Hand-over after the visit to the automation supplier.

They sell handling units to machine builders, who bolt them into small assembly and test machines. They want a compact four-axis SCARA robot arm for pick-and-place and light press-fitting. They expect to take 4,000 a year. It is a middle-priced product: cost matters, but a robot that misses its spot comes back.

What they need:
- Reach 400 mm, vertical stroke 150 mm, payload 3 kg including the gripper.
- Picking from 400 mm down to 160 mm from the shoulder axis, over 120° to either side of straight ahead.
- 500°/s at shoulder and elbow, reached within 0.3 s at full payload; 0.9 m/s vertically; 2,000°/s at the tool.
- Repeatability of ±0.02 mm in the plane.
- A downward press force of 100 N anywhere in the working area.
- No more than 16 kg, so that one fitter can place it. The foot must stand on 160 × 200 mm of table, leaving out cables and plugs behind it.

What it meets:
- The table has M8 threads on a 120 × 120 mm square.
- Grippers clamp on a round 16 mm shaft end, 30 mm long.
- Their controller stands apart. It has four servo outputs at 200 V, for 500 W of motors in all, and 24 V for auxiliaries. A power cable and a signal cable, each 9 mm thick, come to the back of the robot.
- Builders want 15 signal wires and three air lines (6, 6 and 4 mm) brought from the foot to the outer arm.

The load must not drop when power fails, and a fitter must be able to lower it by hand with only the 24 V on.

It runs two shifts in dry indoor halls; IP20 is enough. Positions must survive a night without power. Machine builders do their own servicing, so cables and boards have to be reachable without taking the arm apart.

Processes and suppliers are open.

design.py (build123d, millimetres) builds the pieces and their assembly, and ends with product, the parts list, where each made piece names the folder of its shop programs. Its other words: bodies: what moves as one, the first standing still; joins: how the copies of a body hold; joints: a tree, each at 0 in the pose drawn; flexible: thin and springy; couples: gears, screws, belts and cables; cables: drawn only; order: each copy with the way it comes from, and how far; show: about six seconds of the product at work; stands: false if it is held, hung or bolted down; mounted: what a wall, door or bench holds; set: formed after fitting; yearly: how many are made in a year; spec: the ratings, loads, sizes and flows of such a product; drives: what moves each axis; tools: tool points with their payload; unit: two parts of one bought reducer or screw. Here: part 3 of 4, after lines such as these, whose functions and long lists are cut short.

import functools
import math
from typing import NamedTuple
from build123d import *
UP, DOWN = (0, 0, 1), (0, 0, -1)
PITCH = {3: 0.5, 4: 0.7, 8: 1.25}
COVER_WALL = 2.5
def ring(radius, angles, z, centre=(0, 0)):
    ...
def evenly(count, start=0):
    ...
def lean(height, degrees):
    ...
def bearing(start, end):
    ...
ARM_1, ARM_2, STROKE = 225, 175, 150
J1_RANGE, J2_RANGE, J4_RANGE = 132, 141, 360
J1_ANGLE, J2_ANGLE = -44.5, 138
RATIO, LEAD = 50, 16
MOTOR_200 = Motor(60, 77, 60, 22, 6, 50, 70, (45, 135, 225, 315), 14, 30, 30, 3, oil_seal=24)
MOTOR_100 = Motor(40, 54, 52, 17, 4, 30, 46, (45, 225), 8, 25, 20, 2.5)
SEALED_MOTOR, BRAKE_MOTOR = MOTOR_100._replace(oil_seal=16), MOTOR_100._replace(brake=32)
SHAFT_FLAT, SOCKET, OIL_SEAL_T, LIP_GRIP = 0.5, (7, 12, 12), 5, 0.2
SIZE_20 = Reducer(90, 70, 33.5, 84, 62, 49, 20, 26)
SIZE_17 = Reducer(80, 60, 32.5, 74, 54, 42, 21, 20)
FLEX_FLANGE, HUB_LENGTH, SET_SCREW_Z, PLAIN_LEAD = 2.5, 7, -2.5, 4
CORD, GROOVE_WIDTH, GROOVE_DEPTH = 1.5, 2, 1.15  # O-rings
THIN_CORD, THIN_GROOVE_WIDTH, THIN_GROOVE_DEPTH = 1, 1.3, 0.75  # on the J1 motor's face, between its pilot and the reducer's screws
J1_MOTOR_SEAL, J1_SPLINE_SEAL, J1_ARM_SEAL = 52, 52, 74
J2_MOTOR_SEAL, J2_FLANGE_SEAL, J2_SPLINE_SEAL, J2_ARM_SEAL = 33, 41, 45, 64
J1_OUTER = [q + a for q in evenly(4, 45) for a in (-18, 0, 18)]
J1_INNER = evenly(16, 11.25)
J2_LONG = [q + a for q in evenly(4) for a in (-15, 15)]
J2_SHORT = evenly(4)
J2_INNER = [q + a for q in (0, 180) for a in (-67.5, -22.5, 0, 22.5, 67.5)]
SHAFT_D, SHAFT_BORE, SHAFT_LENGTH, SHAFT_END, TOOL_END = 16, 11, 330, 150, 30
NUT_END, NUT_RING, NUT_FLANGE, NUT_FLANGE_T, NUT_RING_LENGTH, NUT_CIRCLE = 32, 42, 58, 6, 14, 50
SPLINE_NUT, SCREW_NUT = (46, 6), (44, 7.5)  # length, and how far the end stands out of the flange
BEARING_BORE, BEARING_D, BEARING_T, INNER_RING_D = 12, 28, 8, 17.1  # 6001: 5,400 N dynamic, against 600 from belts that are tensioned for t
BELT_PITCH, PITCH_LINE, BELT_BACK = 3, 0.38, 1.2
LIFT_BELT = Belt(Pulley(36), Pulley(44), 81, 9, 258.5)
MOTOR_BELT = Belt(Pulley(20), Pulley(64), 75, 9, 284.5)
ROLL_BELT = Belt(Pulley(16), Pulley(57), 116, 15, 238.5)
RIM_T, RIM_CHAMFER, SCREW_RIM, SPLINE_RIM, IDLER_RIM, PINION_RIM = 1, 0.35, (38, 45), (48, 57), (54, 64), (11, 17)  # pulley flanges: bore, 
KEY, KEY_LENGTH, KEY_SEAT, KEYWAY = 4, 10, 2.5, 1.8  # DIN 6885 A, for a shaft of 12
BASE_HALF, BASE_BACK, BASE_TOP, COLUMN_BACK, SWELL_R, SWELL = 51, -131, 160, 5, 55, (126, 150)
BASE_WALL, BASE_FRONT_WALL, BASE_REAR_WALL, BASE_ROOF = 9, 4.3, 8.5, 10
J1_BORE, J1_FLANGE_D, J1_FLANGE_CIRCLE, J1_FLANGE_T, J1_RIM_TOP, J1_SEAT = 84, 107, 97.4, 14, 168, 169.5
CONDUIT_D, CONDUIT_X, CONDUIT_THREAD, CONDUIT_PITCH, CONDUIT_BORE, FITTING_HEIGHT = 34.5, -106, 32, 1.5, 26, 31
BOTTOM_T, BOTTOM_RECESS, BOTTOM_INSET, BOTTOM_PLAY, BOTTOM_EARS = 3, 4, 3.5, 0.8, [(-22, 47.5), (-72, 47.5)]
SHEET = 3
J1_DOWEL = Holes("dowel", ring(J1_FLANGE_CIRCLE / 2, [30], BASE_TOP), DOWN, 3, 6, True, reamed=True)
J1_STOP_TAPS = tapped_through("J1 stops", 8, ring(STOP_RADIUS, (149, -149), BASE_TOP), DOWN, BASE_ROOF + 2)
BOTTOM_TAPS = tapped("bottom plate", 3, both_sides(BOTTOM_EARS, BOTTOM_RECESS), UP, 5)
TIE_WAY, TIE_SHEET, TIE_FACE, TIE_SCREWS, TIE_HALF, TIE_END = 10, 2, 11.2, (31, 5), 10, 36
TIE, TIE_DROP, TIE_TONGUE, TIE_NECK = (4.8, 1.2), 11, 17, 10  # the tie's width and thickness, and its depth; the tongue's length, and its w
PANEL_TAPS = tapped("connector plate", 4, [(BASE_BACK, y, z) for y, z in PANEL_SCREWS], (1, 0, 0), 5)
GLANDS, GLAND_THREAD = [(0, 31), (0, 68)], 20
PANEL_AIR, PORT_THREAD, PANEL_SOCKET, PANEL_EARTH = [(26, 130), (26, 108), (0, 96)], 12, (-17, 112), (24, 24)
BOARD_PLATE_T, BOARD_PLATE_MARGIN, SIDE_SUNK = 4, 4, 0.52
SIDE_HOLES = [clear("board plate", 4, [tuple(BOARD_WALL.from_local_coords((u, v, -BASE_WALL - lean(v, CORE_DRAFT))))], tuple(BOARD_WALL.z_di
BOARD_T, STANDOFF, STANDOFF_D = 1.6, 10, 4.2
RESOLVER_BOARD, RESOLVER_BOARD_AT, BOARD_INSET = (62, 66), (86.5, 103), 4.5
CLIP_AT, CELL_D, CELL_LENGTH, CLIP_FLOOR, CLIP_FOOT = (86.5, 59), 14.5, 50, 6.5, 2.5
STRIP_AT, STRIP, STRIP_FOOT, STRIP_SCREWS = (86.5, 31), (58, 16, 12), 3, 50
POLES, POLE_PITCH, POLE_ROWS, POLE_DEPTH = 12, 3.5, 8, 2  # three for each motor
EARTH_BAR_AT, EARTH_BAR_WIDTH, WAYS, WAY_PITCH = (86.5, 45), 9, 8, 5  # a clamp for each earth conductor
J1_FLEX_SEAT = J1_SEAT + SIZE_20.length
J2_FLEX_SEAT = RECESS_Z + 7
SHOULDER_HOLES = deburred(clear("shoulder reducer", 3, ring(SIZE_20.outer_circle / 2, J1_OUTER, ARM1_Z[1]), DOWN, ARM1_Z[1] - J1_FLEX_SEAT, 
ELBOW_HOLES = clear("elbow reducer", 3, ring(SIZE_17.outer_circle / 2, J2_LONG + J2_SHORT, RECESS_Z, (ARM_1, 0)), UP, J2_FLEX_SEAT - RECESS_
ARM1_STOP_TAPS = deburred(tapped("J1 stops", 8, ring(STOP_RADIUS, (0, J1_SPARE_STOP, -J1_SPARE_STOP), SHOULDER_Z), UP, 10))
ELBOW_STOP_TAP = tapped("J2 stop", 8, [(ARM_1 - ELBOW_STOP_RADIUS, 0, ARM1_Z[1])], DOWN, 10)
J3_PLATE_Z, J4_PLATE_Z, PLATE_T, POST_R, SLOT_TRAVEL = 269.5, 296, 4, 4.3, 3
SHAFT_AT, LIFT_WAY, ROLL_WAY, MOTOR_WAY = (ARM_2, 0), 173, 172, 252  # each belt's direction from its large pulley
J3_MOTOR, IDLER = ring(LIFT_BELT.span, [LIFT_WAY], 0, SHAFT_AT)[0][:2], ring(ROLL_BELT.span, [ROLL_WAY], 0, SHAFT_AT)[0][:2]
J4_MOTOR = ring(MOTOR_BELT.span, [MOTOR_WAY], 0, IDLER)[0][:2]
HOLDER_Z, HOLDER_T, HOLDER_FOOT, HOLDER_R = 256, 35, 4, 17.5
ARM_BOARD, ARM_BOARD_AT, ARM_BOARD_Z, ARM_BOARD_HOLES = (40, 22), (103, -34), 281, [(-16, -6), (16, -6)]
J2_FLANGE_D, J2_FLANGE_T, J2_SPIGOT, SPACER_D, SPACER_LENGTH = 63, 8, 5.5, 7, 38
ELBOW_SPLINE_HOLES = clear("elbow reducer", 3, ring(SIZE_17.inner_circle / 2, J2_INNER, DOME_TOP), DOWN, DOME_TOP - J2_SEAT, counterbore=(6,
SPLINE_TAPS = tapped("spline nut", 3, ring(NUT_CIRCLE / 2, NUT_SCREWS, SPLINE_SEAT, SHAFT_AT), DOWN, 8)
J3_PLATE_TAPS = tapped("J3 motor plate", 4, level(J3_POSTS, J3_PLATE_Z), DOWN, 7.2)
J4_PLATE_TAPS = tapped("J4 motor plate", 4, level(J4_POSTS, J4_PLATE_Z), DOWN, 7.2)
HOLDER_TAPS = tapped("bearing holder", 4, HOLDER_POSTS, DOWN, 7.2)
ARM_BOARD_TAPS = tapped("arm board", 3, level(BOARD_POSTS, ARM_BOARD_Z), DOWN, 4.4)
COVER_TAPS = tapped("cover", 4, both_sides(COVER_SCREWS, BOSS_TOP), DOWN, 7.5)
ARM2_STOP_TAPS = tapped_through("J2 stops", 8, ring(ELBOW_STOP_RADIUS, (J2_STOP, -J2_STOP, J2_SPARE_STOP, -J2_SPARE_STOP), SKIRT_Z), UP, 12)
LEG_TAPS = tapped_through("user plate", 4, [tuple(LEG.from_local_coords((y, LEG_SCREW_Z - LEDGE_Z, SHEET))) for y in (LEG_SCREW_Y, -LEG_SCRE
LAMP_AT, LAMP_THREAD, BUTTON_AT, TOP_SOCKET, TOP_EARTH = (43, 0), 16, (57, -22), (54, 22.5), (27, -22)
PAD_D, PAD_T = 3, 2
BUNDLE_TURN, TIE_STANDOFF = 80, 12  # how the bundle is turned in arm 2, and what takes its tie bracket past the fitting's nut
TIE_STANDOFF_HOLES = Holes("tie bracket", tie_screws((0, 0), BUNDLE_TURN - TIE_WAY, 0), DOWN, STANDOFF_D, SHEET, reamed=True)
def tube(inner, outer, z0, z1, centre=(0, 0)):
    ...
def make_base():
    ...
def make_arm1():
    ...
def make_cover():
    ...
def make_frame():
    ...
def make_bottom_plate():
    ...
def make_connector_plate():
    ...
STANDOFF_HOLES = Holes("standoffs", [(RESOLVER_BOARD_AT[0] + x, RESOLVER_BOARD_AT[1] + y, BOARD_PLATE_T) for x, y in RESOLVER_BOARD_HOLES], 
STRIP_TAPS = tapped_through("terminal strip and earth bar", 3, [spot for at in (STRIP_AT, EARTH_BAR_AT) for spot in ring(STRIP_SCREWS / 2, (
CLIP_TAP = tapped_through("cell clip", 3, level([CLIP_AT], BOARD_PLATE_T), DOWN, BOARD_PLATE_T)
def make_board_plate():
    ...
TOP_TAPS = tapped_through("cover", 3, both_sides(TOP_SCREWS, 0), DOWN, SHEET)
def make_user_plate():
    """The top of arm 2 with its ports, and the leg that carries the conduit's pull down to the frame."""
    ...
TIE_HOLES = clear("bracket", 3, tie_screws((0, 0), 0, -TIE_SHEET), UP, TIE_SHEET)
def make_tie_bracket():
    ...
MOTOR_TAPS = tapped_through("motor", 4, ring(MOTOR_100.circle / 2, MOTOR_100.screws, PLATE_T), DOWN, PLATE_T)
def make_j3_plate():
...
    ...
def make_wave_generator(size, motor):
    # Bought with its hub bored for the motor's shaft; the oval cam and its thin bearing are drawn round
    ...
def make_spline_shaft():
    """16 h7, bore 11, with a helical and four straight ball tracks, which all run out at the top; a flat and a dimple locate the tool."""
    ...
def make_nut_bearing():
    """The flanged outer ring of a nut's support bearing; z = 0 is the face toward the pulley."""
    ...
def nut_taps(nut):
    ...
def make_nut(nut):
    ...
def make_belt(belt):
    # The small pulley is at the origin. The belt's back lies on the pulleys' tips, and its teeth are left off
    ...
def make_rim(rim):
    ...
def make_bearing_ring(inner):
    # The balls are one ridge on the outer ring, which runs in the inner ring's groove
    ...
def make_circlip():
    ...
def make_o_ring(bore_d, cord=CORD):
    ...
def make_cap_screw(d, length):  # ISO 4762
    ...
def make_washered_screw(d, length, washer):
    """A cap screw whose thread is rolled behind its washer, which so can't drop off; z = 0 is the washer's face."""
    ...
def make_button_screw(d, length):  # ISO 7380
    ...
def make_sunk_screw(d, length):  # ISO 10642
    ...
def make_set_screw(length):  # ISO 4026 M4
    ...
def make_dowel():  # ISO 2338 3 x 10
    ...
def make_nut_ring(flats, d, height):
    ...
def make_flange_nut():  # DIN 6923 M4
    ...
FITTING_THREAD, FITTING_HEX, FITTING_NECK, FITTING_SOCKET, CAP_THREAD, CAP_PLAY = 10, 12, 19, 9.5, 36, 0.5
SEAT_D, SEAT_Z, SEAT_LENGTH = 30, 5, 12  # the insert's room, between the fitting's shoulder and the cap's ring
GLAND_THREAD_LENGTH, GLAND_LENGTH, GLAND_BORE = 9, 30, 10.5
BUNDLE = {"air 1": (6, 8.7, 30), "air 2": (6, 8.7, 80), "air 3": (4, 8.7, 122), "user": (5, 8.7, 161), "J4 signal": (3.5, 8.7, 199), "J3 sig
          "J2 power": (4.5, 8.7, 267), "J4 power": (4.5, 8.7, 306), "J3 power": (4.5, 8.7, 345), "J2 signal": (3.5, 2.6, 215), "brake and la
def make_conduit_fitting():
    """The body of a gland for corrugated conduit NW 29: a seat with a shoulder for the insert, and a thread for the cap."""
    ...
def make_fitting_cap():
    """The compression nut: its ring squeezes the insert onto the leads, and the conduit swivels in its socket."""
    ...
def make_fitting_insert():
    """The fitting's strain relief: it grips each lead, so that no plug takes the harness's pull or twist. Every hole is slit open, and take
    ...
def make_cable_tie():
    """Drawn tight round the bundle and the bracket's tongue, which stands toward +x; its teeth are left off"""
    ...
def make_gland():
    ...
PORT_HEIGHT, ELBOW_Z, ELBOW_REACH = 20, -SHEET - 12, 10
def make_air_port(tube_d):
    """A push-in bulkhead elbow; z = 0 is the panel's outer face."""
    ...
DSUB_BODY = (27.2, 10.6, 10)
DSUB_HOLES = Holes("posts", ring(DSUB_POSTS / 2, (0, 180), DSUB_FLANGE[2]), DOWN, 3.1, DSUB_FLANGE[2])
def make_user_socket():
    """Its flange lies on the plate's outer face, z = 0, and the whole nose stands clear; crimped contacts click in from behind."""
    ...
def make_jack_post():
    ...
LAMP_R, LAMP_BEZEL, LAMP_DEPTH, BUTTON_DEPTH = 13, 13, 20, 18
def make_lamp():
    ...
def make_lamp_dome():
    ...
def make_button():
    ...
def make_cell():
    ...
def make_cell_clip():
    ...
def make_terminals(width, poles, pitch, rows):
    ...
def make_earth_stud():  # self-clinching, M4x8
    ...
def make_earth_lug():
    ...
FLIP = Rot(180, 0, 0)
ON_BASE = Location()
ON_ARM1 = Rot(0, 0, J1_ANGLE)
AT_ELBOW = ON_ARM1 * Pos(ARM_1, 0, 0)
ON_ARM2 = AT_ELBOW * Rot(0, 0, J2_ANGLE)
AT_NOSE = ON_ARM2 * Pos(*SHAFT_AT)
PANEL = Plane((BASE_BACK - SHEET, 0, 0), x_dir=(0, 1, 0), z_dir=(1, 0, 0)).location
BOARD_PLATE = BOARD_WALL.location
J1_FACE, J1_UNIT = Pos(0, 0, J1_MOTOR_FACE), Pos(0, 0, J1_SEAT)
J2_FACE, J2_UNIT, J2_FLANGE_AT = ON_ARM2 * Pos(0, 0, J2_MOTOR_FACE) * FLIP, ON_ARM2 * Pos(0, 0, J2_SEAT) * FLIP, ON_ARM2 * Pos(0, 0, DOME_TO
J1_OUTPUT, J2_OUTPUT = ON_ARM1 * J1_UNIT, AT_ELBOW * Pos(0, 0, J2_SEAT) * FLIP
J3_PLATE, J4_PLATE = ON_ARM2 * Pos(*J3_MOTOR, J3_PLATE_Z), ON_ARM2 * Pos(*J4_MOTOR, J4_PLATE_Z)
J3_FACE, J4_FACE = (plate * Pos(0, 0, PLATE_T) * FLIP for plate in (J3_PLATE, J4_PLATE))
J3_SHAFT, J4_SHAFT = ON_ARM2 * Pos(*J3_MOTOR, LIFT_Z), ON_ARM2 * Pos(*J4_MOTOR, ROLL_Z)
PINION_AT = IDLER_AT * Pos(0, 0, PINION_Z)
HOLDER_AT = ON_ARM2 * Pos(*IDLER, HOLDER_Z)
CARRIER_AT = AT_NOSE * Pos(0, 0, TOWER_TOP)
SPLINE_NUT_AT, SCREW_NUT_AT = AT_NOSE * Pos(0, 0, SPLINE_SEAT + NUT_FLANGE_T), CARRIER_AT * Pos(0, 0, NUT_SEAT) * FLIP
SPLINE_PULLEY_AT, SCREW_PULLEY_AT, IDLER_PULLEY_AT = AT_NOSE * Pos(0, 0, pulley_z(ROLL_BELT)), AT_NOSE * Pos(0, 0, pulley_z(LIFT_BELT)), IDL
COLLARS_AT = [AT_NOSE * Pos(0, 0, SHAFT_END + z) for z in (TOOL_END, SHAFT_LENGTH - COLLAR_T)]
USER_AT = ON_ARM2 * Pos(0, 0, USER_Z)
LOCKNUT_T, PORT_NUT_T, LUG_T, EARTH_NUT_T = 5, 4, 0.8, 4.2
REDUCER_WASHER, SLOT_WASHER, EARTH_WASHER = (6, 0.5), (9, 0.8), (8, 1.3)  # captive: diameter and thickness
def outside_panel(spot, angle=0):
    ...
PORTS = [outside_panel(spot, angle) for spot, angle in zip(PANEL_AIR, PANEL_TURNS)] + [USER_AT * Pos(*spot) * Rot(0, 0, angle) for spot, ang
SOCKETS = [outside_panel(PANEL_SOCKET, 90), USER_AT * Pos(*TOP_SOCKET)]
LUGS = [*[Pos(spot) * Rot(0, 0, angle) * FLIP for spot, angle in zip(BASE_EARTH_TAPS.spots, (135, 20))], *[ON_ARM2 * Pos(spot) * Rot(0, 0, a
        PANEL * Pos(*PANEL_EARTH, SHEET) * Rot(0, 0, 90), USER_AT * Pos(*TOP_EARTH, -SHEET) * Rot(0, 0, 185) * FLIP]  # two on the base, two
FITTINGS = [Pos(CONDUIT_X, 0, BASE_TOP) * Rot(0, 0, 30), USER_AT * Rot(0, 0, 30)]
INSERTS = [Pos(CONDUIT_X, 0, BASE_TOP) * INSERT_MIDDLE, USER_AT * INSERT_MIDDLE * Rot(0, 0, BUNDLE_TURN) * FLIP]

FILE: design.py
TIE_BRACKETS = [Pos(CONDUIT_X, 0, BASE_TOP - BASE_ROOF) * Rot(0, 0, TIE_WAY), USER_AT * Pos(0, 0, -TIE_STANDOFF) * Rot(0, 0, BUNDLE_TURN - TIE_WAY)]
TIES = [TIE_BRACKETS[0] * Pos(0, 0, -TIE_DROP), TIE_BRACKETS[1] * Pos(0, 0, -TIE_DROP) * FLIP]


def seats(frame, holes, above=0):
    """The places of screws in a pattern, with their heads so far above its mouths."""
    above -= holes.counterbore[1] if holes.counterbore else 0
    return [frame * Plane(Vector(spot) - Vector(holes.way) * above, z_dir=-Vector(holes.way)).location for spot in holes.spots]


def copies(places, piece):
    return [place * piece for place in places]


def radial(frame, angle, r, z):
    return frame * Plane(ring(r, [angle], z)[0], z_dir=ring(1, [angle], 0)[0]).location


def hub_screws(shaft, taps, tips, length):
    """Two set screws, with their tips at these radii."""
    return [radial(shaft, a, tip + length, taps[0].spots[0][2]) for a, tip in zip((0, -90), tips)]


def belt_at(small, large, belt):
    return ON_ARM2 * Pos(*small, belt.low) * Rot(0, 0, bearing(small, large))


ON_FLAT, ON_KEY = (MOTOR_100.shaft / 2 - SHAFT_FLAT, MOTOR_100.shaft / 2), (BEARING_BORE / 2 - KEY_SEAT + KEY, BEARING_BORE / 2)
WAVES = [(J1_UNIT, MOTOR_200), (J2_UNIT, MOTOR_100)]
SLOTTED = (HOLDER_TAPS, J3_PLATE_TAPS, J4_PLATE_TAPS)
J1_STOP_AT, J2_STOP_AT = seats(ON_ARM1, ARM1_STOP_TAPS)[0], seats(ON_ARM1, ELBOW_STOP_TAP)[0]

if __name__ == "__main__":
    small_motor, small_rotor, small_resolver = make_motor(MOTOR_100), make_rotor(MOTOR_100), make_resolver(MOTOR_100)
    port_6, port_4, port_nut = make_air_port(6), make_air_port(4), make_nut_ring(14, PORT_THREAD, PORT_NUT_T)
    nut_bearing = make_nut_bearing()
    assembly = Compound(children=[
        ON_BASE * make_base(),  # Base-1
        ON_BASE * Pos(0, 0, BOTTOM_RECESS - BOTTOM_T) * make_bottom_plate(),  # Bottom plate-1
        *copies(seats(ON_BASE, BOTTOM_TAPS, BOTTOM_T - 0.04), make_sunk_screw(3, 8)),  # Bottom screw
        PANEL * make_connector_plate(),  # Connector plate-1
        *copies(seats(ON_BASE, PANEL_TAPS, SHEET), make_button_screw(4, 8)),  # Panel screw
        *copies([outside_panel(spot) for spot in GLANDS], make_gland()),  # Cable gland
        *copies([PANEL * Pos(*spot, SHEET) for spot in GLANDS], make_nut_ring(24, GLAND_THREAD, LOCKNUT_T)),  # Gland nut
        *copies([PORTS[1], PORTS[4]], port_6),  # Air port six
        PORTS[2] * port_4,  # Air port four-1
        *copies([PORTS[0], PORTS[3]], port_6),  # Black air port six
        PORTS[5] * port_4,  # Black air port four-1
        *copies(PORTS, port_nut),  # Port nut
        *copies(SOCKETS, make_user_socket()),  # User socket
        *copies([place for socket in SOCKETS for place in seats(socket, DSUB_HOLES)], make_jack_post()),  # Jack post
        *copies(LUGS, make_earth_lug()),  # Earth lug
        *copies([lug * Pos(0, 0, LUG_T) for lug in LUGS[:4]], make_washered_screw(4, 8, EARTH_WASHER)),  # Earth screw
        *copies([lug * Pos(0, 0, -SHEET) for lug in LUGS[4:]], make_earth_stud()),  # Earth stud
        *copies([lug * Pos(0, 0, LUG_T) for lug in LUGS[4:]], make_flange_nut()),  # Earth nut
        *copies(FITTINGS, make_conduit_fitting()),  # Conduit fitting
        *copies(INSERTS, make_fitting_insert()),  # Fitting insert
        *copies(FITTINGS, make_fitting_cap()),  # Fitting cap
        *copies(TIE_BRACKETS, make_tie_bracket()),  # Tie bracket
        *copies([USER_AT * Pos(spot) * FLIP for spot in TIE_STANDOFF_HOLES.spots], tube(1.5, STANDOFF_D / 2, 0, TIE_STANDOFF)),  # Tie standoff
        *copies([place for bracket in TIE_BRACKETS for place in seats(bracket, TIE_HOLES)], make_cap_screw(3, 8)),  # Tie screw
        *copies(TIES, make_cable_tie()),  # Cable tie
        FITTINGS[1] * Pos(0, 0, -SHEET - LOCKNUT_T) * make_nut_ring(36, CONDUIT_THREAD, LOCKNUT_T),  # Conduit nut-1
        BOARD_PLATE * make_board_plate(),  # Board plate-1

        *copies([seats(ON_BASE, holes, -SIDE_SUNK)[0] for holes in SIDE_HOLES], make_sunk_screw(4, 16)),  # Side screw
        *copies([BOARD_PLATE * Pos(x, y) for x, y, _ in STANDOFF_HOLES.spots], tube(1.5, STANDOFF_D / 2, 0, STANDOFF)),  # Standoff
        BOARD_PLATE * Pos(*RESOLVER_BOARD_AT, STANDOFF) * make_resolver_board(),  # Resolver board-1
        *copies(seats(BOARD_PLATE, STANDOFF_HOLES, STANDOFF - BOARD_PLATE_T + BOARD_T) + seats(ON_ARM2, ARM_BOARD_TAPS, BOARD_T), make_cap_screw(3, 6)),  # Board screw
        BOARD_PLATE * Pos(*STRIP_AT, BOARD_PLATE_T) * make_terminals(STRIP[1], POLES, POLE_PITCH, 2),  # Terminal strip-1
        BOARD_PLATE * Pos(*EARTH_BAR_AT, BOARD_PLATE_T) * make_terminals(EARTH_BAR_WIDTH, WAYS, WAY_PITCH, 1),  # Earth bar-1
        *copies(seats(BOARD_PLATE, STRIP_TAPS, STRIP_FOOT), make_cap_screw(3, 6)),  # Strip screw
        BOARD_PLATE * Pos(*CLIP_AT, BOARD_PLATE_T) * make_cell_clip(),  # Cell clip-1
        seats(BOARD_PLATE, CLIP_TAP, CLIP_FOOT)[0] * make_button_screw(3, 6),  # Clip screw-1
        BOARD_PLATE * Pos(*CLIP_AT, BOARD_PLATE_T + CLIP_FLOOR + CELL_D / 2) * Rot(0, 90, 0) * make_cell(),  # Backup cell-1
        *copies([*seats(ON_BASE, J1_STOP_TAPS), J1_STOP_AT, J2_STOP_AT, *seats(ON_ARM2, ARM2_STOP_TAPS)[:2]], make_cap_screw(8, 10)),  # Stop bolt
        *copies([J1_STOP_AT, J2_STOP_AT], tube(6.3, 8.5, 0, 7.5)),  # Stop buffer

        J1_FACE * make_j1_flange(),  # J1 flange-1
        Pos(J1_DOWEL.spots[0]) * Pos(0, 0, 1 - J1_DOWEL.depth) * make_dowel(),  # Dowel-1
        *copies(seats(J1_FACE, J1_FLANGE_HOLES), make_cap_screw(4, 12)),  # J1 flange screw
        J1_FACE * make_motor(MOTOR_200),  # J1 motor-1
        J1_FACE * make_rotor(MOTOR_200),  # J1 rotor-1
        J1_FACE * make_resolver(MOTOR_200),  # J1 resolver-1
        J1_FACE * make_oil_seal(MOTOR_200),  # J1 oil seal-1
        *copies(seats(J1_FACE, J1_MOTOR_TAPS, MOTOR_200.flange), make_cap_screw(4, 12)),  # J1 motor screw
        J1_FACE * Pos(0, 0, THIN_GROOVE_DEPTH / 2) * make_o_ring(J1_MOTOR_SEAL, THIN_CORD),  # J1 motor seal-1
        J1_UNIT * make_circular_spline(SIZE_20, J1_INNER, J1_SPLINE_SEAL),  # J1 circular spline-1
        J1_OUTPUT * make_outer_ring(SIZE_20),  # J1 cross roller ring-1
        J1_OUTPUT * make_flexspline(SIZE_20, J1_OUTER),  # J1 flexspline-1
        J1_UNIT * make_wave_generator(SIZE_20, MOTOR_200),  # J1 wave generator-1
        J1_UNIT * Pos(0, 0, GROOVE_DEPTH / 2) * make_o_ring(J1_SPLINE_SEAL),  # J1 spline seal-1
        *copies(seats(J1_FACE, J1_SPLINE_HOLES), make_cap_screw(3, 18)),  # J1 spline screw
        *copies([radial(unit, 0, motor.shaft / 2 - SHAFT_FLAT + 6, SET_SCREW_Z) for unit, motor in WAVES], make_set_screw(6)),  # Flat set screw
        *copies([radial(unit, 90, motor.shaft / 2, SET_SCREW_Z) for unit, motor in WAVES], make_pad()),  # Brass pad
        *copies([radial(unit, 90, motor.shaft / 2 + PAD_T + 6, SET_SCREW_Z) for unit, motor in WAVES], make_set_screw(6)),  # Pad set screw

        ON_ARM1 * make_arm1(),  # Arm one-1
        Pos(0, 0, J1_FLEX_SEAT + GROOVE_DEPTH / 2) * make_o_ring(J1_ARM_SEAL),  # J1 arm seal-1
        *copies(seats(ON_ARM1, SHOULDER_HOLES), make_washered_screw(3, 16, REDUCER_WASHER)),  # Shoulder screw
        AT_ELBOW * Pos(0, 0, J2_FLEX_SEAT - GROOVE_DEPTH / 2) * make_o_ring(J2_ARM_SEAL),  # J2 arm seal-1
        J2_OUTPUT * make_flexspline(SIZE_17, J2_LONG + J2_SHORT),  # J2 flexspline-1
        J2_OUTPUT * make_outer_ring(SIZE_17),  # J2 cross roller ring-1
        *copies(seats(ON_ARM1, ELBOW_HOLES)[:len(J2_LONG)], make_washered_screw(3, 30, REDUCER_WASHER)),  # Long elbow screw
        *copies(seats(ON_ARM1, ELBOW_HOLES)[len(J2_LONG):], make_washered_screw(3, 15, REDUCER_WASHER)),  # Short elbow screw

        ON_ARM2 * make_frame(),  # Arm two frame-1
        J2_UNIT * make_circular_spline(SIZE_17, J2_INNER, J2_SPLINE_SEAL),  # J2 circular spline-1
        J2_UNIT * Pos(0, 0, GROOVE_DEPTH / 2) * make_o_ring(J2_SPLINE_SEAL),  # J2 spline seal-1
        *copies(seats(ON_ARM2, ELBOW_SPLINE_HOLES), make_cap_screw(3, 18)),  # J2 spline screw
        J2_UNIT * make_wave_generator(SIZE_17, MOTOR_100),  # J2 wave generator-1
        J2_FLANGE_AT * make_j2_flange(),  # J2 motor flange-1
        *copies(seats(J2_FLANGE_AT, J2_FLANGE_HOLES), make_spacer()),  # Spacer
        *copies(seats(J2_FLANGE_AT, J2_FLANGE_HOLES, SPACER_LENGTH), make_cap_screw(4, 55)),  # J2 flange screw
        J2_FLANGE_AT * Pos(0, 0, J2_SPIGOT_GROOVE + GROOVE_WIDTH / 2) * make_o_ring(J2_FLANGE_SEAL),  # J2 flange seal-1
        J2_FLANGE_AT * Pos(0, 0, J2_FLANGE_T - GROOVE_DEPTH / 2) * make_o_ring(J2_MOTOR_SEAL),  # J2 motor seal-1
        J2_FACE * make_motor(SEALED_MOTOR),  # J2 motor-1
        J2_FACE * make_oil_seal(SEALED_MOTOR),  # J2 oil seal-1
        J2_FACE * small_rotor,  # J2 rotor-1
        J2_FACE * small_resolver,  # J2 resolver-1
        *copies(seats(J2_FLANGE_AT, J2_MOTOR_TAPS, MOTOR_100.flange), make_cap_screw(4, 8)),  # J2 motor screw

        AT_NOSE * Pos(0, 0, SHAFT_END) * make_spline_shaft(),  # Spline shaft-1
        *copies(COLLARS_AT, make_collar()),  # Stop collar
        *copies([seats(collar, COLLAR_HOLE)[0] for collar in COLLARS_AT], make_cap_screw(4, 12)),  # Collar screw
        SPLINE_NUT_AT * make_nut(SPLINE_NUT),  # Spline nut-1
        SPLINE_NUT_AT * nut_bearing,  # Spline nut bearing-1
        SCREW_NUT_AT * make_nut(SCREW_NUT),  # Screw nut-1
        SCREW_NUT_AT * nut_bearing,  # Screw nut bearing-1
        *copies(seats(ON_ARM2, SPLINE_TAPS, NUT_FLANGE_T), make_cap_screw(3, 14)),  # Spline nut screw
        *copies(seats(CARRIER_AT, SCREW_NUT_TAPS, NUT_FLANGE_T), make_cap_screw(3, 12)),  # Nut screw
        CARRIER_AT * make_carrier(),  # Nut carrier-1
        *copies(seats(CARRIER_AT, CARRIER_HOLES), make_cap_screw(4, 14)),  # Carrier screw
        SPLINE_PULLEY_AT * make_spline_pulley(),  # Spline pulley-1
        SCREW_PULLEY_AT * make_screw_pulley(),  # Screw pulley-1
        *copies(seats(SPLINE_PULLEY_AT, SPLINE_PULLEY_HOLES) + seats(SCREW_PULLEY_AT, SCREW_PULLEY_HOLES), make_cap_screw(3, 14)),  # Pulley screw
        SPLINE_PULLEY_AT * make_rim(SPLINE_RIM),  # Large pulley flange-1
        *copies([SCREW_PULLEY_AT * Pos(0, 0, z) for z in (0, LIFT_TOP - RIM_T)], make_rim(SCREW_RIM)),  # Small pulley flange

        J3_PLATE * make_j3_plate(),  # J3 motor plate-1
        J3_FACE * small_motor,  # J3 motor-1
        J3_FACE * make_rotor(BRAKE_MOTOR),  # J3 rotor-1
        J3_FACE * make_brake(BRAKE_MOTOR),  # J3 brake-1
        J3_FACE * make_brake_disc(BRAKE_MOTOR),  # J3 brake disc-1
        J3_FACE * make_resolver(BRAKE_MOTOR),  # J3 resolver-1
        J3_SHAFT * make_lift_pulley(),  # J3 motor pulley-1
        *copies(hub_screws(J3_SHAFT, LIFT_SET_TAPS, ON_FLAT, 6), make_set_screw(6)),  # J3 set screw
        belt_at(J3_MOTOR, SHAFT_AT, LIFT_BELT) * make_belt(LIFT_BELT),  # J3 belt-1

        J4_PLATE * make_j4_plate(),  # J4 motor plate-1
        J4_FACE * small_motor,  # J4 motor-1
        J4_FACE * small_rotor,  # J4 rotor-1
        J4_FACE * small_resolver,  # J4 resolver-1
        *copies(seats(J3_PLATE, MOTOR_TAPS, MOTOR_100.flange) + seats(J4_PLATE, MOTOR_TAPS, MOTOR_100.flange), make_cap_screw(4, 8)),  # Motor screw
        J4_SHAFT * make_roll_pulley(),  # J4 motor pulley-1
        *copies(hub_screws(J4_SHAFT, ROLL_SET_TAPS, ON_FLAT, 4), make_set_screw(4)),  # J4 set screw
        belt_at(J4_MOTOR, IDLER, MOTOR_BELT) * make_belt(MOTOR_BELT),  # J4 motor belt-1
        HOLDER_AT * make_holder(),  # Bearing holder-1
        *copies([HOLDER_AT * Pos(0, 0, z) for z in (0, HOLDER_T - BEARING_T)], make_bearing_ring(False)),  # Bearing outer ring
        *copies([HOLDER_AT * Pos(0, 0, z) for z in (0, HOLDER_T - BEARING_T)], make_bearing_ring(True)),  # Bearing inner ring
        *copies([HOLDER_AT * Pos(0, 0, z) for z in (BEARING_T, HOLDER_GROOVES[1])], make_circlip()),  # Retaining ring
        HOLDER_AT * Pos(0, 0, BEARING_T) * make_sleeve(),  # Bearing sleeve-1
        HOLDER_AT * Pos(0, 0, HOLDER_T) * tube(BEARING_BORE / 2 + 0.02, SHIM_D / 2, 0, SHIM_T),  # Shim-1
        PINION_AT * make_idler_shaft(),  # Intermediate shaft-1
        PINION_AT * make_pinion(),  # Intermediate pinion-1
        *copies([PINION_AT * Pos(0, 0, z) for z in (0, PINION_LENGTH - RIM_T)], make_rim(PINION_RIM)),  # Pinion flange
        PINION_AT * KEY_PLANE.location * make_key(),  # Key-1
        IDLER_PULLEY_AT * make_idler_pulley(),  # Intermediate pulley-1
        *copies([IDLER_PULLEY_AT * Pos(0, 0, z) for z in (0, IDLER_TOP - RIM_T)], make_rim(IDLER_RIM)),  # Intermediate pulley flange
        *copies(hub_screws(IDLER_PULLEY_AT, IDLER_SET_TAPS, ON_KEY, 5), make_set_screw(5)),  # Intermediate set screw
        belt_at(IDLER, SHAFT_AT, ROLL_BELT) * make_belt(ROLL_BELT),  # J4 spline belt-1
        *copies([place for taps in SLOTTED for place in seats(ON_ARM2, taps, PLATE_T)], make_washered_screw(4, 12, SLOT_WASHER)),  # Slot screw

        ON_ARM2 * Pos(*ARM_BOARD_AT, ARM_BOARD_Z) * make_arm_board(),  # Arm board-1
        USER_AT * make_user_plate(),  # User plate-1
        *copies(seats(ON_ARM2, LEG_TAPS, SHEET), make_button_screw(4, 8)),  # Leg screw
        USER_AT * Pos(*LAMP_AT) * make_lamp(),  # Lamp-1
        USER_AT * Pos(*LAMP_AT, LAMP_BEZEL) * make_lamp_dome(),  # Lamp dome-1
        USER_AT * Pos(*LAMP_AT, -SHEET - PORT_NUT_T) * make_nut_ring(19, LAMP_THREAD, PORT_NUT_T),  # Lamp nut-1
        USER_AT * Pos(*BUTTON_AT) * make_button(),  # Brake button-1
        USER_AT * Pos(*BUTTON_AT, -SHEET - PORT_NUT_T) * port_nut,  # Button nut-1
        ON_ARM2 * make_cover(),  # Cover-1
        *copies(seats(ON_ARM2, COVER_TAPS, COVER_WALL), make_button_screw(4, 10)),  # Cover screw
        *copies(seats(USER_AT, TOP_TAPS, COVER_WALL), make_button_screw(3, 6)),  # Top screw
    ])


# ---------------------------------------------------------------- the product
def point(frame, *spot):
    return [round(v, 3) for v in (frame * Pos(*spot)).position]


def heading(frame, *way):
    return [round(v, 5) for v in (frame * Pos(*way)).position - frame.position]


def numbers(name, first, last=0):
    """Copies 1 to first, or first to last."""
    return [f"{name}-{k}" for k in (range(first, last + 1) if last else range(1, first + 1))]


def one(*names):
    return [f"{name}-1" for name in names]


def second(*names):
    return [f"{name}-2" for name in names]


def made(folder, material, finish):
    return {"folder": folder, "material": material, "finish": finish}


def bought(name, material, finish, grams, threads=()):
    return {"bought": name, "material": material, "finish": finish, "grams": grams, **({"threads": list(threads)} if threads else {})}


def servo(axis, watts, grams, oil_seal=0):
    name = f"{axis} AC servo motor {watts} W 200 V with serial absolute encoder (resolver, converter and turn counter; RS-485, 5 V, battery input)"
    name += " and spring-applied brake 24 V 5 W, 0.32 N m" * (len(grams) > 3) + " and shaft oil seal" * bool(oil_seal)
    parts = {"motor": "black paint", "rotor": "steel", "resolver": "dark grey plastic", "brake": "blackened steel", "brake disc": "brown plastic"}
    seal = {f"{axis} oil seal": bought(name, "rubber NBR", BLACK, oil_seal)} if oil_seal else {}
    return {f"{axis} {part}": bought(name, "steel", finish, g) for (part, finish), g in zip(parts.items(), grams)} | seal


def strain_wave(axis, number, size, motor, angles, grams):
    name = f"strain wave reducer size {number}, ratio {RATIO}, with cross roller bearing"
    return {f"{axis} circular spline": bought(name, "steel", "steel", grams[0], female(spline_taps(size, angles))),
            f"{axis} cross roller ring": bought(name, "steel", "steel", grams[1], [t for taps in ring_threads(size) for t in female(taps)]),
            f"{axis} flexspline": bought(name, "steel", "steel", grams[2]),
            f"{axis} wave generator": bought(name, "steel", "blackened steel", grams[3], [t for taps in wave_taps(size, motor) for t in female(taps)])}


def toothed_belt(belt):
    length = belt.teeth * BELT_PITCH
    return bought(f"toothed belt {length}-3GT-{belt.width}", "rubber", "black rubber", round(length * belt.width / 500))


def pulley_flange(rim, grams):
    return bought(f"timing pulley flange {rim[1]} x {rim[0]} x {RIM_T}", "steel", ZINC, grams)


def washered_screw(d, length, washer, grams, kind="washer"):
    return bought(f"socket cap screw M{d}x{length} with captive {kind}, DIN 6900", "steel", "nickel", grams, thread(True, d, PITCH[d], 0, washer[1] - length))


def air_port(tube_d, finish):
    return bought(f"push-in bulkhead elbow {tube_d} mm, M12x1", "brass", finish, 18, thread(True, PORT_THREAD, 1, -SHEET, PORT_HEIGHT - 4))


def locknut(d, pitch, height, grams, finish="nickel"):
    return bought(f"locknut M{d}x{pitch}", "brass", finish, grams, thread(False, d, pitch, 0, height))


BEND = 3.1  # a lead's bend radius, in its diameters
FRAMES = {"base": ON_BASE, "arm 2": ON_ARM2}


def bent(body, corners, d):
    """Points and directions along a cable that runs from corner to corner with round bends."""
    corners = [Vector(c) for c in corners]
    ways = [(b - a).normalized() for a, b in zip(corners, corners[1:])]
    spots = [(corners[0], ways[0])]
    for corner, come, go in zip(corners[1:], ways, ways[1:]):
        reach = lean(BEND * d, come.get_angle(go) / 2)
        spots += [(corner - come * reach, come), (corner + go * reach, go)]
    spots.append((corners[-1], ways[-1]))
    kept = [spots[0]] + [b for a, b in zip(spots, spots[1:]) if (b[0] - a[0]).dot(a[1]) > 0.3 or b is spots[-1]]
    return [[body, point(FRAMES[body], *p), heading(FRAMES[body], *way)] for p, way in kept]


def end(body, frame, spot, way):
    """Where a lead ends, and the way that it leaves there, in its body's frame."""
    frame = FRAMES[body].inverse() * frame
    return Vector(point(frame, *spot)), Vector(heading(frame, *way))


def route(start, out, *rest):
    """Corners from one end to another: straight out for so far, through the corners given, and straight in for so far."""
    (first, away), (*corners, into, (last, back)) = start, rest
    return [first, first + away * out, *corners, last + back * into, last]


def lead(d, finish, body, *way):
    return {"d": d, "finish": finish, "through": bent(body, route(*way), d)}


ARCH_FOOT, ARCH_TOP, ARCH_R = BASE_TOP + FITTING_HEIGHT, 632, 135  # the conduit leaves the base's fitting, and comes down onto the elbow in a quarter circle


def arch(below, above):
    """The way through the conduit, at these offsets from its middle line."""
    elbow = AT_ELBOW.position
    along = (elbow - Vector(CONDUIT_X, 0, 0)).normalized()
    ahead = Vector(*below).dot(along)
    crown = elbow + Vector(*below) - along * (ARCH_R + ahead) + Vector(0, 0, ARCH_TOP - ahead)
    return [["arm 1", point(ON_BASE, *crown), heading(ON_BASE, *along)], ["arm 2", point(ON_ARM2, *above, ARCH_TOP - ARCH_R), list(DOWN)]]


def through_insert(name):
    """Where a lead of the bundle comes out of the conduit, in the base and in arm 2."""
    _, radius, angle = BUNDLE[name]
    return [end(body, insert, ring(radius, [angle], side * SEAT_LENGTH / 2)[0], (0, 0, -side)) for body, insert, side in zip(FRAMES, INSERTS, (1, -1))]


def harness(name, finish, in_base, in_arm):
    """A lead from the base, through both inserts and the conduit, to arm 2."""
    d, (low, high) = BUNDLE[name][0], through_insert(name)
    rise, fall = bent("base", route(*in_base, low), d), bent("arm 2", route(high, *in_arm), d)
    return {"d": d, "finish": finish, "through": rise + arch((low[0].X - CONDUIT_X, low[0].Y), (high[0].X, high[0].Y)) + fall}


def motor_socket(body, frame, motor, lead):
    x, y, z = socket_at(motor, lead)
    return end(body, frame, (x, y, z - SOCKET[2] / 2), DOWN) if frame is J2_FACE else end(body, frame, (x - SOCKET[0] / 2, y, z), (-1, 0, 0))


def on_board_plate(middle, u, v, height):
    return end("base", BOARD_PLATE, (middle[0] + u, middle[1] + v, height), UP)


# Plugs on the boards, from each board's middle
RESOLVER_PLUGS = {"signal": (0, -27), "J1": (-18, -13), "cell": (20, -13), "J2": (-18, 2), "J3": (0, 2), "J4": (18, 2), "arm": (0, 17)}
ARM_PLUGS = {"supply": (-12.5, 6), "lamp": (-3.4, 6), "button": (4.8, 6), "brake": (13.8, 6)}
PLUG = {name: on_board_plate(RESOLVER_BOARD_AT, u, v, STANDOFF + BOARD_T) for name, (u, v) in RESOLVER_PLUGS.items()}
ARM_PLUG = {name: end("arm 2", ON_ARM2, (ARM_BOARD_AT[0] + x, ARM_BOARD_AT[1] + y, ARM_BOARD_Z + BOARD_T), UP) for name, (x, y) in ARM_PLUGS.items()}
CELL_PINS = [on_board_plate(RESOLVER_BOARD_AT, RESOLVER_PLUGS["cell"][0] + side, RESOLVER_PLUGS["cell"][1], STANDOFF + BOARD_T) for side in (-1, 1)]
CELL_POLES = [on_board_plate(CLIP_AT, side * (CELL_LENGTH / 2 - 2), 0, BOARD_PLATE_T + CLIP_FLOOR + CELL_D) for side in (-1, 1)]
CLAMP_FLOOR, MOTORS = BOARD_PLATE_T + STRIP[2] - POLE_DEPTH, ("J1", "J3", "J4", "J2")
FEED, POLE = ({axis: on_board_plate(STRIP_AT, (3 * k + 1.5 - POLES / 2) * POLE_PITCH, row * POLE_ROWS / 2, CLAMP_FLOOR) for k, axis in enumerate(MOTORS)} for row in (-1, 1))
WAY = {name: on_board_plate(EARTH_BAR_AT, (k + 0.5 - WAYS / 2) * WAY_PITCH, 0, CLAMP_FLOOR) for k, name in enumerate(("J1", "base", "J3", "plate", "arm", "J4", "spare", "J2"))}
BARREL = [end(body, lug, (13, 0, 2), (1, 0, 0)) for body, lug in zip(("base", "base", "arm 2", "arm 2", "base", "arm 2"), LUGS)]
POWER, SIGNAL = ({axis: motor_socket(body, face, motor, lead) for axis, body, face, motor in (
    ("J1", "base", J1_FACE, MOTOR_200), ("J2", "arm 2", J2_FACE, MOTOR_100), ("J3", "arm 2", J3_FACE, BRAKE_MOTOR), ("J4", "arm 2", J4_FACE, MOTOR_100))} for lead in ("power", "signal"))
OUTLET = [end(body, port, (ELBOW_REACH, 0, ELBOW_Z), (1, 0, 0)) for body, port in zip(["base"] * 3 + ["arm 2"] * 3, PORTS)]
USER_PINS = [end(body, socket, (0, 0, -DSUB_BODY[2]), DOWN) for body, socket in zip(FRAMES, SOCKETS)]
LAMP_PINS, BUTTON_PINS = end("arm 2", USER_AT, (*LAMP_AT, -LAMP_DEPTH), DOWN), end("arm 2", USER_AT * Pos(*BUTTON_AT) * Rot(0, 0, -20), (PORT_THREAD / 2, 0, 3 - BUTTON_DEPTH), (1, 0, 0))
BRAKE_LEAD = motor_socket("arm 2", J3_FACE, BRAKE_MOTOR, "brake")
JACKET_D, CORE_CIRCLE = 9, 2.6


def stripped(gland, y=0, z=0):
    """Just inside its gland a supply cable loses its jacket. The signal cable goes on as one bundle; the power cable as its earth core and three phases for each motor."""
    return end("base", PANEL, (gland[0] + y, gland[1] + z, GLAND_THREAD_LENGTH), UP)


CORES = {name: stripped(GLANDS[0], y, z) for name, (y, z, _) in zip(("earth", "J2", "J4", "J3", "J1"), ring(CORE_CIRCLE, evenly(5, 90), 0))}


def supply_cable(gland):
    """From the controller through its gland."""
    return {"d": JACKET_D, "finish": BLACK, "through": bent("base", [(BASE_BACK - 55, *gland), stripped(gland)[0]], JACKET_D)}


def with_earth_core(axis, cable):
    """A motor's lead, and the earth core that runs in its jacket and leaves it above the strip, for a clamp of its own in the earth bar."""
    (clamp, up), (pole, _) = WAY[axis], POLE[axis]
    branch = bent("base", [clamp, clamp + up * 6, pole + up * 13, pole + up * 17], 1.5)
    return cable, {"d": 1.5, "finish": GREEN, "through": branch[:-1] + cable["through"][1:]}


BLACK, GREY, GREEN = "black rubber", "grey plastic", "green plastic"
BALL_SCREW = f"ball screw spline {SHAFT_D} x {LEAD}, hollow, with two rotary nuts"
FITTING = "swivel conduit gland NW 29, M32x1.5, with compression cap and slit multi-hole insert"
LAMP = "pilot lamp 24 V 20 mA amber, M16x1"
WHITE, ZINC, ALUMINIUM = "#e6e7e4 paint", "zinc steel", "aluminium"

# Cap screws are class 12.9: M3 at 2.35 N m, M4 at 4 N m on metal. Set screws, stop bolts and the screws of pulleys and collars take threadlocker
# That is 4.4 and 5.7 kN at most. Base and frame are heat treated to T6: they bear 380 MPa under a head, against 300, and 8 of thread strip at 8.5 kN (M3) and 11 kN (M4)
# Arm 1, a pressure casting, bears 290 MPa: all its reducer screws have washers, which bring them to 230
SCREWS = {"Bottom screw": "ISO10642 M3x8", "Panel screw": "ISO7380 M4x8", "Earth stud": "STUD M4x8", "Side screw": "ISO10642 M4x16", "Board screw": "ISO4762 M3x6", "Strip screw": "ISO4762 M3x6",
          "Clip screw": "ISO7380 M3x6", "Stop bolt": "ISO4762 M8x10", "J1 flange screw": "ISO4762 M4x12", "J1 motor screw": "ISO4762 M4x12", "J1 spline screw": "ISO4762 M3x18",
          "Flat set screw": "ISO4026 M4x6", "Pad set screw": "ISO4026 M4x6", "Spline nut screw": "ISO4762 M3x14",
          "J2 spline screw": "ISO4762 M3x18", "J2 flange screw": "ISO4762 M4x55", "J2 motor screw": "ISO4762 M4x8", "Collar screw": "ISO4762 M4x12", "Nut screw": "ISO4762 M3x12",
          "Carrier screw": "ISO4762 M4x14", "Pulley screw": "ISO4762 M3x14", "J3 set screw": "ISO4026 M4x6", "J4 set screw": "ISO4026 M4x4", "Motor screw": "ISO4762 M4x8",
          "Intermediate set screw": "ISO4026 M4x5", "Leg screw": "ISO7380 M4x8", "Cover screw": "ISO7380 M4x10", "Top screw": "ISO7380 M3x6",
          "Tie screw": "ISO4762 M3x8", "Tie standoff": f"STANDOFF M3x{TIE_STANDOFF}",
          "Standoff": f"STANDOFF M3x{STANDOFF}", "Dowel": "ISO2338 3x10", "Bearing outer ring": "BEARING 6001", "Bearing inner ring": "BEARING 6001"}
# Each reducer's grease is shut in by O-rings at every static joint, squeezed 23 to 25%, and by its motor's oil seal
SEALS = {"J1 motor seal": (J1_MOTOR_SEAL, THIN_CORD), "J1 spline seal": (J1_SPLINE_SEAL, CORD), "J1 arm seal": (J1_ARM_SEAL, CORD),
         "J2 motor seal": (J2_MOTOR_SEAL, CORD), "J2 flange seal": (J2_FLANGE_SEAL, CORD), "J2 spline seal": (J2_SPLINE_SEAL, CORD), "J2 arm seal": (J2_ARM_SEAL, CORD)}


def put(what, way=None, travel=40, **more):
    return {"put": one(what) if isinstance(what, str) else what, **({"from": list(way), "travel": travel} if way else {}), **more}


def group(name, steps, way, travel):
    return [{"group": name, "steps": steps}, put(["@" + name], way, travel)]


def motor_parts(axis):
    return one(f"{axis} motor", f"{axis} rotor", f"{axis} resolver")


def wave_steps(k, way):
    unit = WAVES[k - 1][0]
    return [put(f"J{k} wave generator", way), put([f"Flat set screw-{k}"], heading(unit, 1, 0, 0), 15), put([f"Brass pad-{k}"], heading(unit, 0, 1, 0), 15), put([f"Pad set screw-{k}"], heading(unit, 0, 1, 0), 15)]


def hub_steps(axis, shaft):
    return [put(f"{axis} motor pulley", DOWN), put(f"{axis} set screw", heading(shaft, 1, 0, 0), 25), put([f"{axis} set screw-2"], heading(shaft, 0, -1, 0), 25)]


def flanged(pulley, flange):
    return [put(pulley), put(flange, DOWN, 10), put(second(flange), UP, 15)]


def earthed(k, way, travel):
    """A lug goes to its place on its screw."""
    return group(f"earth point {k}", [put([f"Earth lug-{k}"]), put([f"Earth screw-{k}"], way, 10)], way, travel)


BEHIND, INSIDE, OFF_PLATE = (-1, 0, 0), (1, 0, 0), heading(BOARD_PLATE, 0, 0, 1)

product = {
    "name": "Compact four-axis SCARA robot, 400 mm reach",
    "yearly": 4000,
    "pieces": {
        "Base": made("base", "aluminium A356", WHITE),
        "Arm one": made("arm_one", "aluminium A380", WHITE),
        "Arm two frame": made("arm_two_frame", "aluminium A356", ALUMINIUM),
        "Cover": made("cover", "ABS V0", "#ecedea plastic"),
        "Bottom plate": made("bottom_plate", "steel DC01", ZINC),
        "Connector plate": made("connector_plate", "steel DC01", WHITE),
        "Board plate": made("board_plate", "mild steel S235", ZINC),
        "User plate": made("user_plate", "steel DC01", ZINC),
        "Tie bracket": made("tie_bracket", "steel DC01", ZINC),
        "J3 motor plate": made("j3_motor_plate", "mild steel S235", ZINC),
        "J4 motor plate": made("j4_motor_plate", "mild steel S235", ZINC),
        "Resolver board": made("resolver_board", "FR4", "green plastic"),
        "Arm board": made("arm_board", "FR4", "green plastic"),
        "J1 flange": made("j1_flange", "aluminium 6061-T6", ALUMINIUM),
        "J2 motor flange": made("j2_motor_flange", "steel C45", "blackened steel"),
        "Nut carrier": made("nut_carrier", "aluminium 6061-T6", ALUMINIUM),
        "Bearing holder": made("bearing_holder", "aluminium A380", ALUMINIUM),
        "Spline pulley": made("spline_pulley", "aluminium 6061-T6", ALUMINIUM) | {"set": True},
        "Screw pulley": made("screw_pulley", "aluminium 6061-T6", ALUMINIUM) | {"set": True},
        "Intermediate pulley": made("intermediate_pulley", "aluminium 6061-T6", ALUMINIUM) | {"set": True},
        "J3 motor pulley": made("j3_motor_pulley", "aluminium 6061-T6", ALUMINIUM),
        "J4 motor pulley": made("j4_motor_pulley", "aluminium 6061-T6", ALUMINIUM),
        "Intermediate pinion": made("intermediate_pinion", "aluminium 6061-T6", ALUMINIUM) | {"set": True},
        "Intermediate shaft": made("intermediate_shaft", "steel C45", "blackened steel"),
        "Bearing sleeve": made("bearing_sleeve", "free-cutting steel 11SMnPb30", "blackened steel"),
        "Stop collar": made("stop_collar", "free-cutting steel 11SMnPb30", "nickel"),
        "Spacer": made("spacer", "free-cutting steel 11SMnPb30", ZINC),
        "Brass pad": made("brass_pad", "brass C360", "brass"),
        **servo("J1", 200, (800, 190, 110), oil_seal=3), **servo("J2", 100, (360, 80, 60), oil_seal=1.5), **servo("J3", 100, (360, 90, 60, 195, 5)), **servo("J4", 100, (360, 80, 60)),
        **strain_wave("J1", 20, SIZE_20, MOTOR_200, J1_INNER, (320, 390, 55, 85)), **strain_wave("J2", 17, SIZE_17, MOTOR_100, J2_INNER, (260, 340, 45, 60)),
        "Spline shaft": bought(BALL_SCREW, "steel", "steel", 265),
        "Spline nut": bought(BALL_SCREW, "steel", "steel", 205, female(nut_taps(SPLINE_NUT))),
        "Screw nut": bought(BALL_SCREW, "steel", "steel", 200, female(nut_taps(SCREW_NUT))),
        "Spline nut bearing": bought(BALL_SCREW, "steel", "steel", 145),
        "Screw nut bearing": bought(BALL_SCREW, "steel", "steel", 145),
        "J3 belt": toothed_belt(LIFT_BELT), "J4 motor belt": toothed_belt(MOTOR_BELT), "J4 spline belt": toothed_belt(ROLL_BELT),
        "Small pulley flange": pulley_flange(SCREW_RIM, 3.6), "Large pulley flange": pulley_flange(SPLINE_RIM, 5.8), "Intermediate pulley flange": pulley_flange(IDLER_RIM, 7.3),
        "Pinion flange": pulley_flange(PINION_RIM, 1),
        "Long elbow screw": washered_screw(3, 30, REDUCER_WASHER, 2.2), "Short elbow screw": washered_screw(3, 15, REDUCER_WASHER, 1.4), "Slot screw": washered_screw(4, 12, SLOT_WASHER, 2.4),
        "Shoulder screw": washered_screw(3, 16, REDUCER_WASHER, 1.4), "Earth screw": washered_screw(4, 8, EARTH_WASHER, 2, "toothed and plain washers"),
        "Earth nut": bought("serrated flange nut DIN 6923 M4", "steel", ZINC, 1.2, thread(False, 4, PITCH[4], 0, EARTH_NUT_T)),
        "Retaining ring": bought("internal circlip DIN 472 28x1.2", "spring steel", "blackened steel", 1.8) | {"flexible": True},
        "Key": bought(f"parallel key DIN 6885 A {KEY} x {KEY} x {KEY_LENGTH}", "steel", "steel", 1.1),
        "Shim": bought(f"shim ring DIN 988 {BEARING_BORE} x {SHIM_D} x {SHIM_T}", "steel", "steel", 1.1),
        "Stop buffer": bought("urethane buffer sleeve 17 x 12.6", "TPU", BLACK, 1),
        "Conduit fitting": bought(FITTING, "PA6", "black plastic", 22, thread(True, CONDUIT_THREAD, CONDUIT_PITCH, 0, -FITTING_THREAD) + thread(True, CAP_THREAD, CONDUIT_PITCH, FITTING_HEX, FITTING_NECK)),
        "Fitting cap": bought(FITTING, "PA6", "black plastic", 15, thread(False, CAP_THREAD, CONDUIT_PITCH, FITTING_HEX + CAP_PLAY, FITTING_NECK + CAP_PLAY)),
        "Fitting insert": bought(FITTING, "rubber NBR", BLACK, 9),
        "Cable tie": bought(f"cable tie {TIE[0]} x 160, 220 N", "PA6", "white plastic", 1) | {"flexible": True},
        "Conduit nut": locknut(CONDUIT_THREAD, CONDUIT_PITCH, LOCKNUT_T, 13),
        "Cable gland": bought("cable gland M20x1.5", "PA6", "black plastic", 14, thread(True, GLAND_THREAD, 1.5, 0, -GLAND_THREAD_LENGTH)),
        "Gland nut": locknut(GLAND_THREAD, 1.5, LOCKNUT_T, 8),
        "Air port six": air_port(6, "nickel"), "Air port four": air_port(4, "nickel"), "Black air port six": air_port(6, "black plastic"), "Black air port four": air_port(4, "black plastic"),
        "Port nut": locknut(PORT_THREAD, 1, PORT_NUT_T, 2), "Button nut": locknut(PORT_THREAD, 1, PORT_NUT_T, 2), "Lamp nut": locknut(LAMP_THREAD, 1, PORT_NUT_T, 4),
        "User socket": bought("D-sub socket, 15 crimp contacts, 3 A", "steel", "black plastic", 9),
        "Jack post": bought("D-sub jack post M3", "brass", "nickel", 1, thread(True, 3, 0.5, 0, -6)),
        "Earth lug": bought("ring cable lug M4, 1.5 mm2", "copper", "tin", 1),
        "Terminal strip": bought(f"plug-in terminal strip, {POLES} poles, 300 V 10 A", "PA6", "green plastic", 21),
        "Earth bar": bought(f"earth terminal bar, {WAYS} spring clamps for 0.5 to 2.5 mm2, bonded through its feet", "brass", "nickel", 24),
        "Cell clip": bought("cell clip AA", "PA6", "black plastic", 3),
        "Backup cell": bought("primary lithium cell ER14505 3.6 V with lead and plug", "steel", "purple plastic", 19),
        "Lamp": bought(LAMP, "PC", "grey plastic", 14, thread(True, LAMP_THREAD, 1, 0, -LAMP_DEPTH)),
        "Lamp dome": bought(LAMP, "PC", "#f08010 plastic", 3),
        "Brake button": bought("push button 24 V 1 A, M12x1", "brass", "nickel", 9, thread(True, PORT_THREAD, 1, 0, -BUTTON_DEPTH)),
        **{name: {"bought": size, "finish": "nickel" if size.startswith("ISO") else "steel"} for name, size in SCREWS.items()},
        **{name: {"bought": f"ORING {d}x{cord}", "material": "rubber NBR"} for name, (d, cord) in SEALS.items()},
    },
    "bodies": {
        "base": ["Base-1"],
        "arm 1": [*one("Arm one", "J1 cross roller ring", "J1 flexspline", "J1 arm seal", "J2 arm seal", "J2 flexspline", "J2 cross roller ring"), *numbers("Shoulder screw", 12),
                  *numbers("Long elbow screw", 8), *numbers("Short elbow screw", 4), *numbers("Stop bolt", 3, 4), *numbers("Stop buffer", 2)],
        "arm 2": [*one("Arm two frame", "J2 circular spline", "J2 spline seal", "J2 motor flange", "J2 flange seal", "J2 motor seal", "J2 motor", "J2 oil seal", "J2 resolver",
                       "Spline nut bearing", "Screw nut bearing", "Nut carrier", "J3 motor plate", "J3 motor",
                       "J3 resolver", "J3 brake", "J3 belt", "J4 motor plate", "J4 motor", "J4 resolver", "J4 motor belt", "J4 spline belt", "Bearing holder", "Arm board", "User plate", "Lamp", "Lamp dome",
                       "Lamp nut", "Brake button", "Button nut", "Cover", "Black air port four", "Conduit nut"),
                  *second("Air port six", "Black air port six", "User socket", "Earth stud", "Earth nut", "Conduit fitting", "Fitting insert", "Fitting cap", "Tie bracket", "Cable tie"),
                  *numbers("Tie standoff", 2), *numbers("Tie screw", 3, 4),
                  *numbers("Earth lug", 3, 4), "Earth lug-6", *numbers("Earth screw", 3, 4), *numbers("Port nut", 4, 6), *numbers("Jack post", 3, 4), *numbers("Board screw", 5, 6),
                  *numbers("Stop bolt", 5, 6), *numbers("J2 spline screw", 10), *numbers("Spacer", 2), *numbers("J2 flange screw", 2), *numbers("J2 motor screw", 2), *numbers("Nut screw", 6),
                  *numbers("Spline nut screw", 6), *numbers("Carrier screw", 4), *numbers("Motor screw", 4), *numbers("Bearing outer ring", 2), *numbers("Retaining ring", 2), *numbers("Slot screw", 9),
                  *numbers("Leg screw", 2), *numbers("Cover screw", 4), *numbers("Top screw", 2)],
        "spline nut": [*one("Spline nut", "Spline pulley", "Large pulley flange"), *numbers("Pulley screw", 6)],
        "shaft": ["Spline shaft-1", *numbers("Stop collar", 2), *numbers("Collar screw", 2)],
        "screw nut": [*one("Screw nut", "Screw pulley"), *numbers("Pulley screw", 7, 12), *numbers("Small pulley flange", 2)],
        "intermediate": [*one("Intermediate shaft", "Intermediate pinion", "Intermediate pulley", "Bearing sleeve", "Shim", "Key"), *numbers("Intermediate set screw", 2), *numbers("Bearing inner ring", 2),
                         *numbers("Intermediate pulley flange", 2), *numbers("Pinion flange", 2)],
        **{f"J{k} rotor": [*one(f"J{k} rotor", f"J{k} wave generator"), f"Flat set screw-{k}", f"Brass pad-{k}", f"Pad set screw-{k}"] for k in (1, 2)},
        "J3 rotor": [*one("J3 rotor", "J3 motor pulley", "J3 brake disc"), *numbers("J3 set screw", 2)],
        "J4 rotor": [*one("J4 rotor", "J4 motor pulley"), *numbers("J4 set screw", 2)],
    },
    "joins": [
        ["Dowel-1", "Base-1", "press"], ["Backup cell-1", "Cell clip-1", "snap"],
        ["Stop buffer-1", "Stop bolt-3", "press"], ["Stop buffer-2", "Stop bolt-4", "press"],
        *[[copy, "Board plate-1", "press"] for copy in numbers("Standoff", 4)],
        *[[copy, "User plate-1", "press"] for copy in numbers("Tie standoff", 2)],
        *[[f"Cable tie-{k}", f"Tie bracket-{k}", "tie"] for k in (1, 2)],
        *[[copy, "Bearing holder-1", "snap"] for copy in numbers("Retaining ring", 2)],
        ["Earth stud-1", "Connector plate-1", "press"], ["Earth stud-2", "User plate-1", "press"],
        *[[copy, "Intermediate shaft-1", "press"] for copy in (*numbers("Bearing inner ring", 2), "Intermediate pinion-1")],
        ["Spline pulley-1", "Large pulley flange-1", "stake"],
        *[["Intermediate pinion-1", copy, "stake"] for copy in numbers("Pinion flange", 2)],
        *[["Screw pulley-1", copy, "stake"] for copy in numbers("Small pulley flange", 2)],
        *[["Intermediate pulley-1", copy, "stake"] for copy in numbers("Intermediate pulley flange", 2)],
        *[[copy, "Spline shaft-1", "clamp"] for copy in numbers("Stop collar", 2)],
    ],
    # The ranges are the controller's. Stop bolts meet at 136.5 degrees on J1 and 142 on J2, or from the spare holes at 114.5 and 126; the collars meet the nuts 2 above and 8 below the stroke
    "joints": [
        {"name": "J1", "type": "hinge", "on": "base", "moves": "arm 1", "at": [0, 0, J1_SEAT + race(SIZE_20)[2]], "axis": UP, "range": [-J1_RANGE - J1_ANGLE, J1_RANGE - J1_ANGLE]},
        {"name": "J2", "type": "hinge", "on": "arm 1", "moves": "arm 2", "at": point(J2_UNIT, 0, 0, race(SIZE_17)[2]), "axis": UP, "range": [-J2_RANGE - J2_ANGLE, J2_RANGE - J2_ANGLE]},
        {"name": "J4", "type": "hinge", "on": "arm 2", "moves": "spline nut", "at": point(SPLINE_NUT_AT, 0, 0, -10), "axis": UP, "range": [-J4_RANGE, J4_RANGE]},
        {"name": "J3", "type": "slide", "on": "spline nut", "moves": "shaft", "at": point(SPLINE_NUT_AT, 0, 0, -10), "axis": UP, "range": [-STROKE, 0]},
        {"name": "J1 motor", "type": "hinge", "on": "base", "moves": "J1 rotor", "at": point(J1_FACE, 0, 0, 0), "axis": UP},
        *[{"name": name, "type": "hinge", "on": "arm 2", "moves": body, "at": point(frame, 0, 0, 0), "axis": UP} for name, body, frame in (
            ("J2 motor", "J2 rotor", J2_FACE), ("J3 motor", "J3 rotor", J3_FACE), ("J4 motor", "J4 rotor", J4_FACE), ("screw nut", "screw nut", SCREW_NUT_AT), ("intermediate", "intermediate", HOLDER_AT))],
    ],
    "couples": [
        {"follows": "J1 motor", "drive": "J1", "ratio": -RATIO, "between": one("J1 wave generator", "J1 flexspline"), "unit": True},
        {"follows": "J2 motor", "drive": "J2", "ratio": RATIO, "between": one("J2 wave generator", "J2 flexspline"), "unit": True},
        # in a pure roll the controller turns the screw nut along with J4; here it follows J3 alone
        {"follows": "screw nut", "drive": "J3", "ratio": -360 / LEAD, "between": one("Screw nut", "Spline shaft"), "unit": True},
        {"follows": "J3 motor", "drive": "screw nut", "between": one("J3 motor pulley", "Screw pulley"), "belt": "J3 belt-1"},
        {"follows": "intermediate", "drive": "J4", "between": one("Intermediate pinion", "Spline pulley"), "belt": "J4 spline belt-1"},
        {"follows": "J4 motor", "drive": "intermediate", "between": one("J4 motor pulley", "Intermediate pulley"), "belt": "J4 motor belt-1"},
    ],
    # 0.64 and 0.32 N m at the motors, three times that at the peak, 5,000 rpm at most; the reducers pass 75% and set the peaks of J1 and J2; J3 passes 85%, J4 90%
    # The brake holds 150 N, against 33 of shaft and payload. J4 has none: without power, only friction and the shorted motor keep the shaft from winding down
    "drives": [
        {"joint": "J1", "by": one("J1 motor", "J1 rotor"), "rated": 24, "peak": 56, "speed": 600, "brake": False},
        {"joint": "J2", "by": one("J2 motor", "J2 rotor"), "rated": 12, "peak": 34, "speed": 600, "brake": False},
        {"joint": "J3", "by": one("J3 motor", "J3 rotor"), "rated": 130, "peak": 390, "speed": 1100, "brake": True, "with": "J4"},
        {"joint": "J4", "by": one("J4 motor", "J4 rotor"), "rated": 3.3, "peak": 9.8, "speed": 2600, "brake": False},
    ],
    "tools": [{"on": "Spline shaft-1", "at": point(AT_NOSE, 0, 0, SHAFT_END), "payload_kg": 3}],
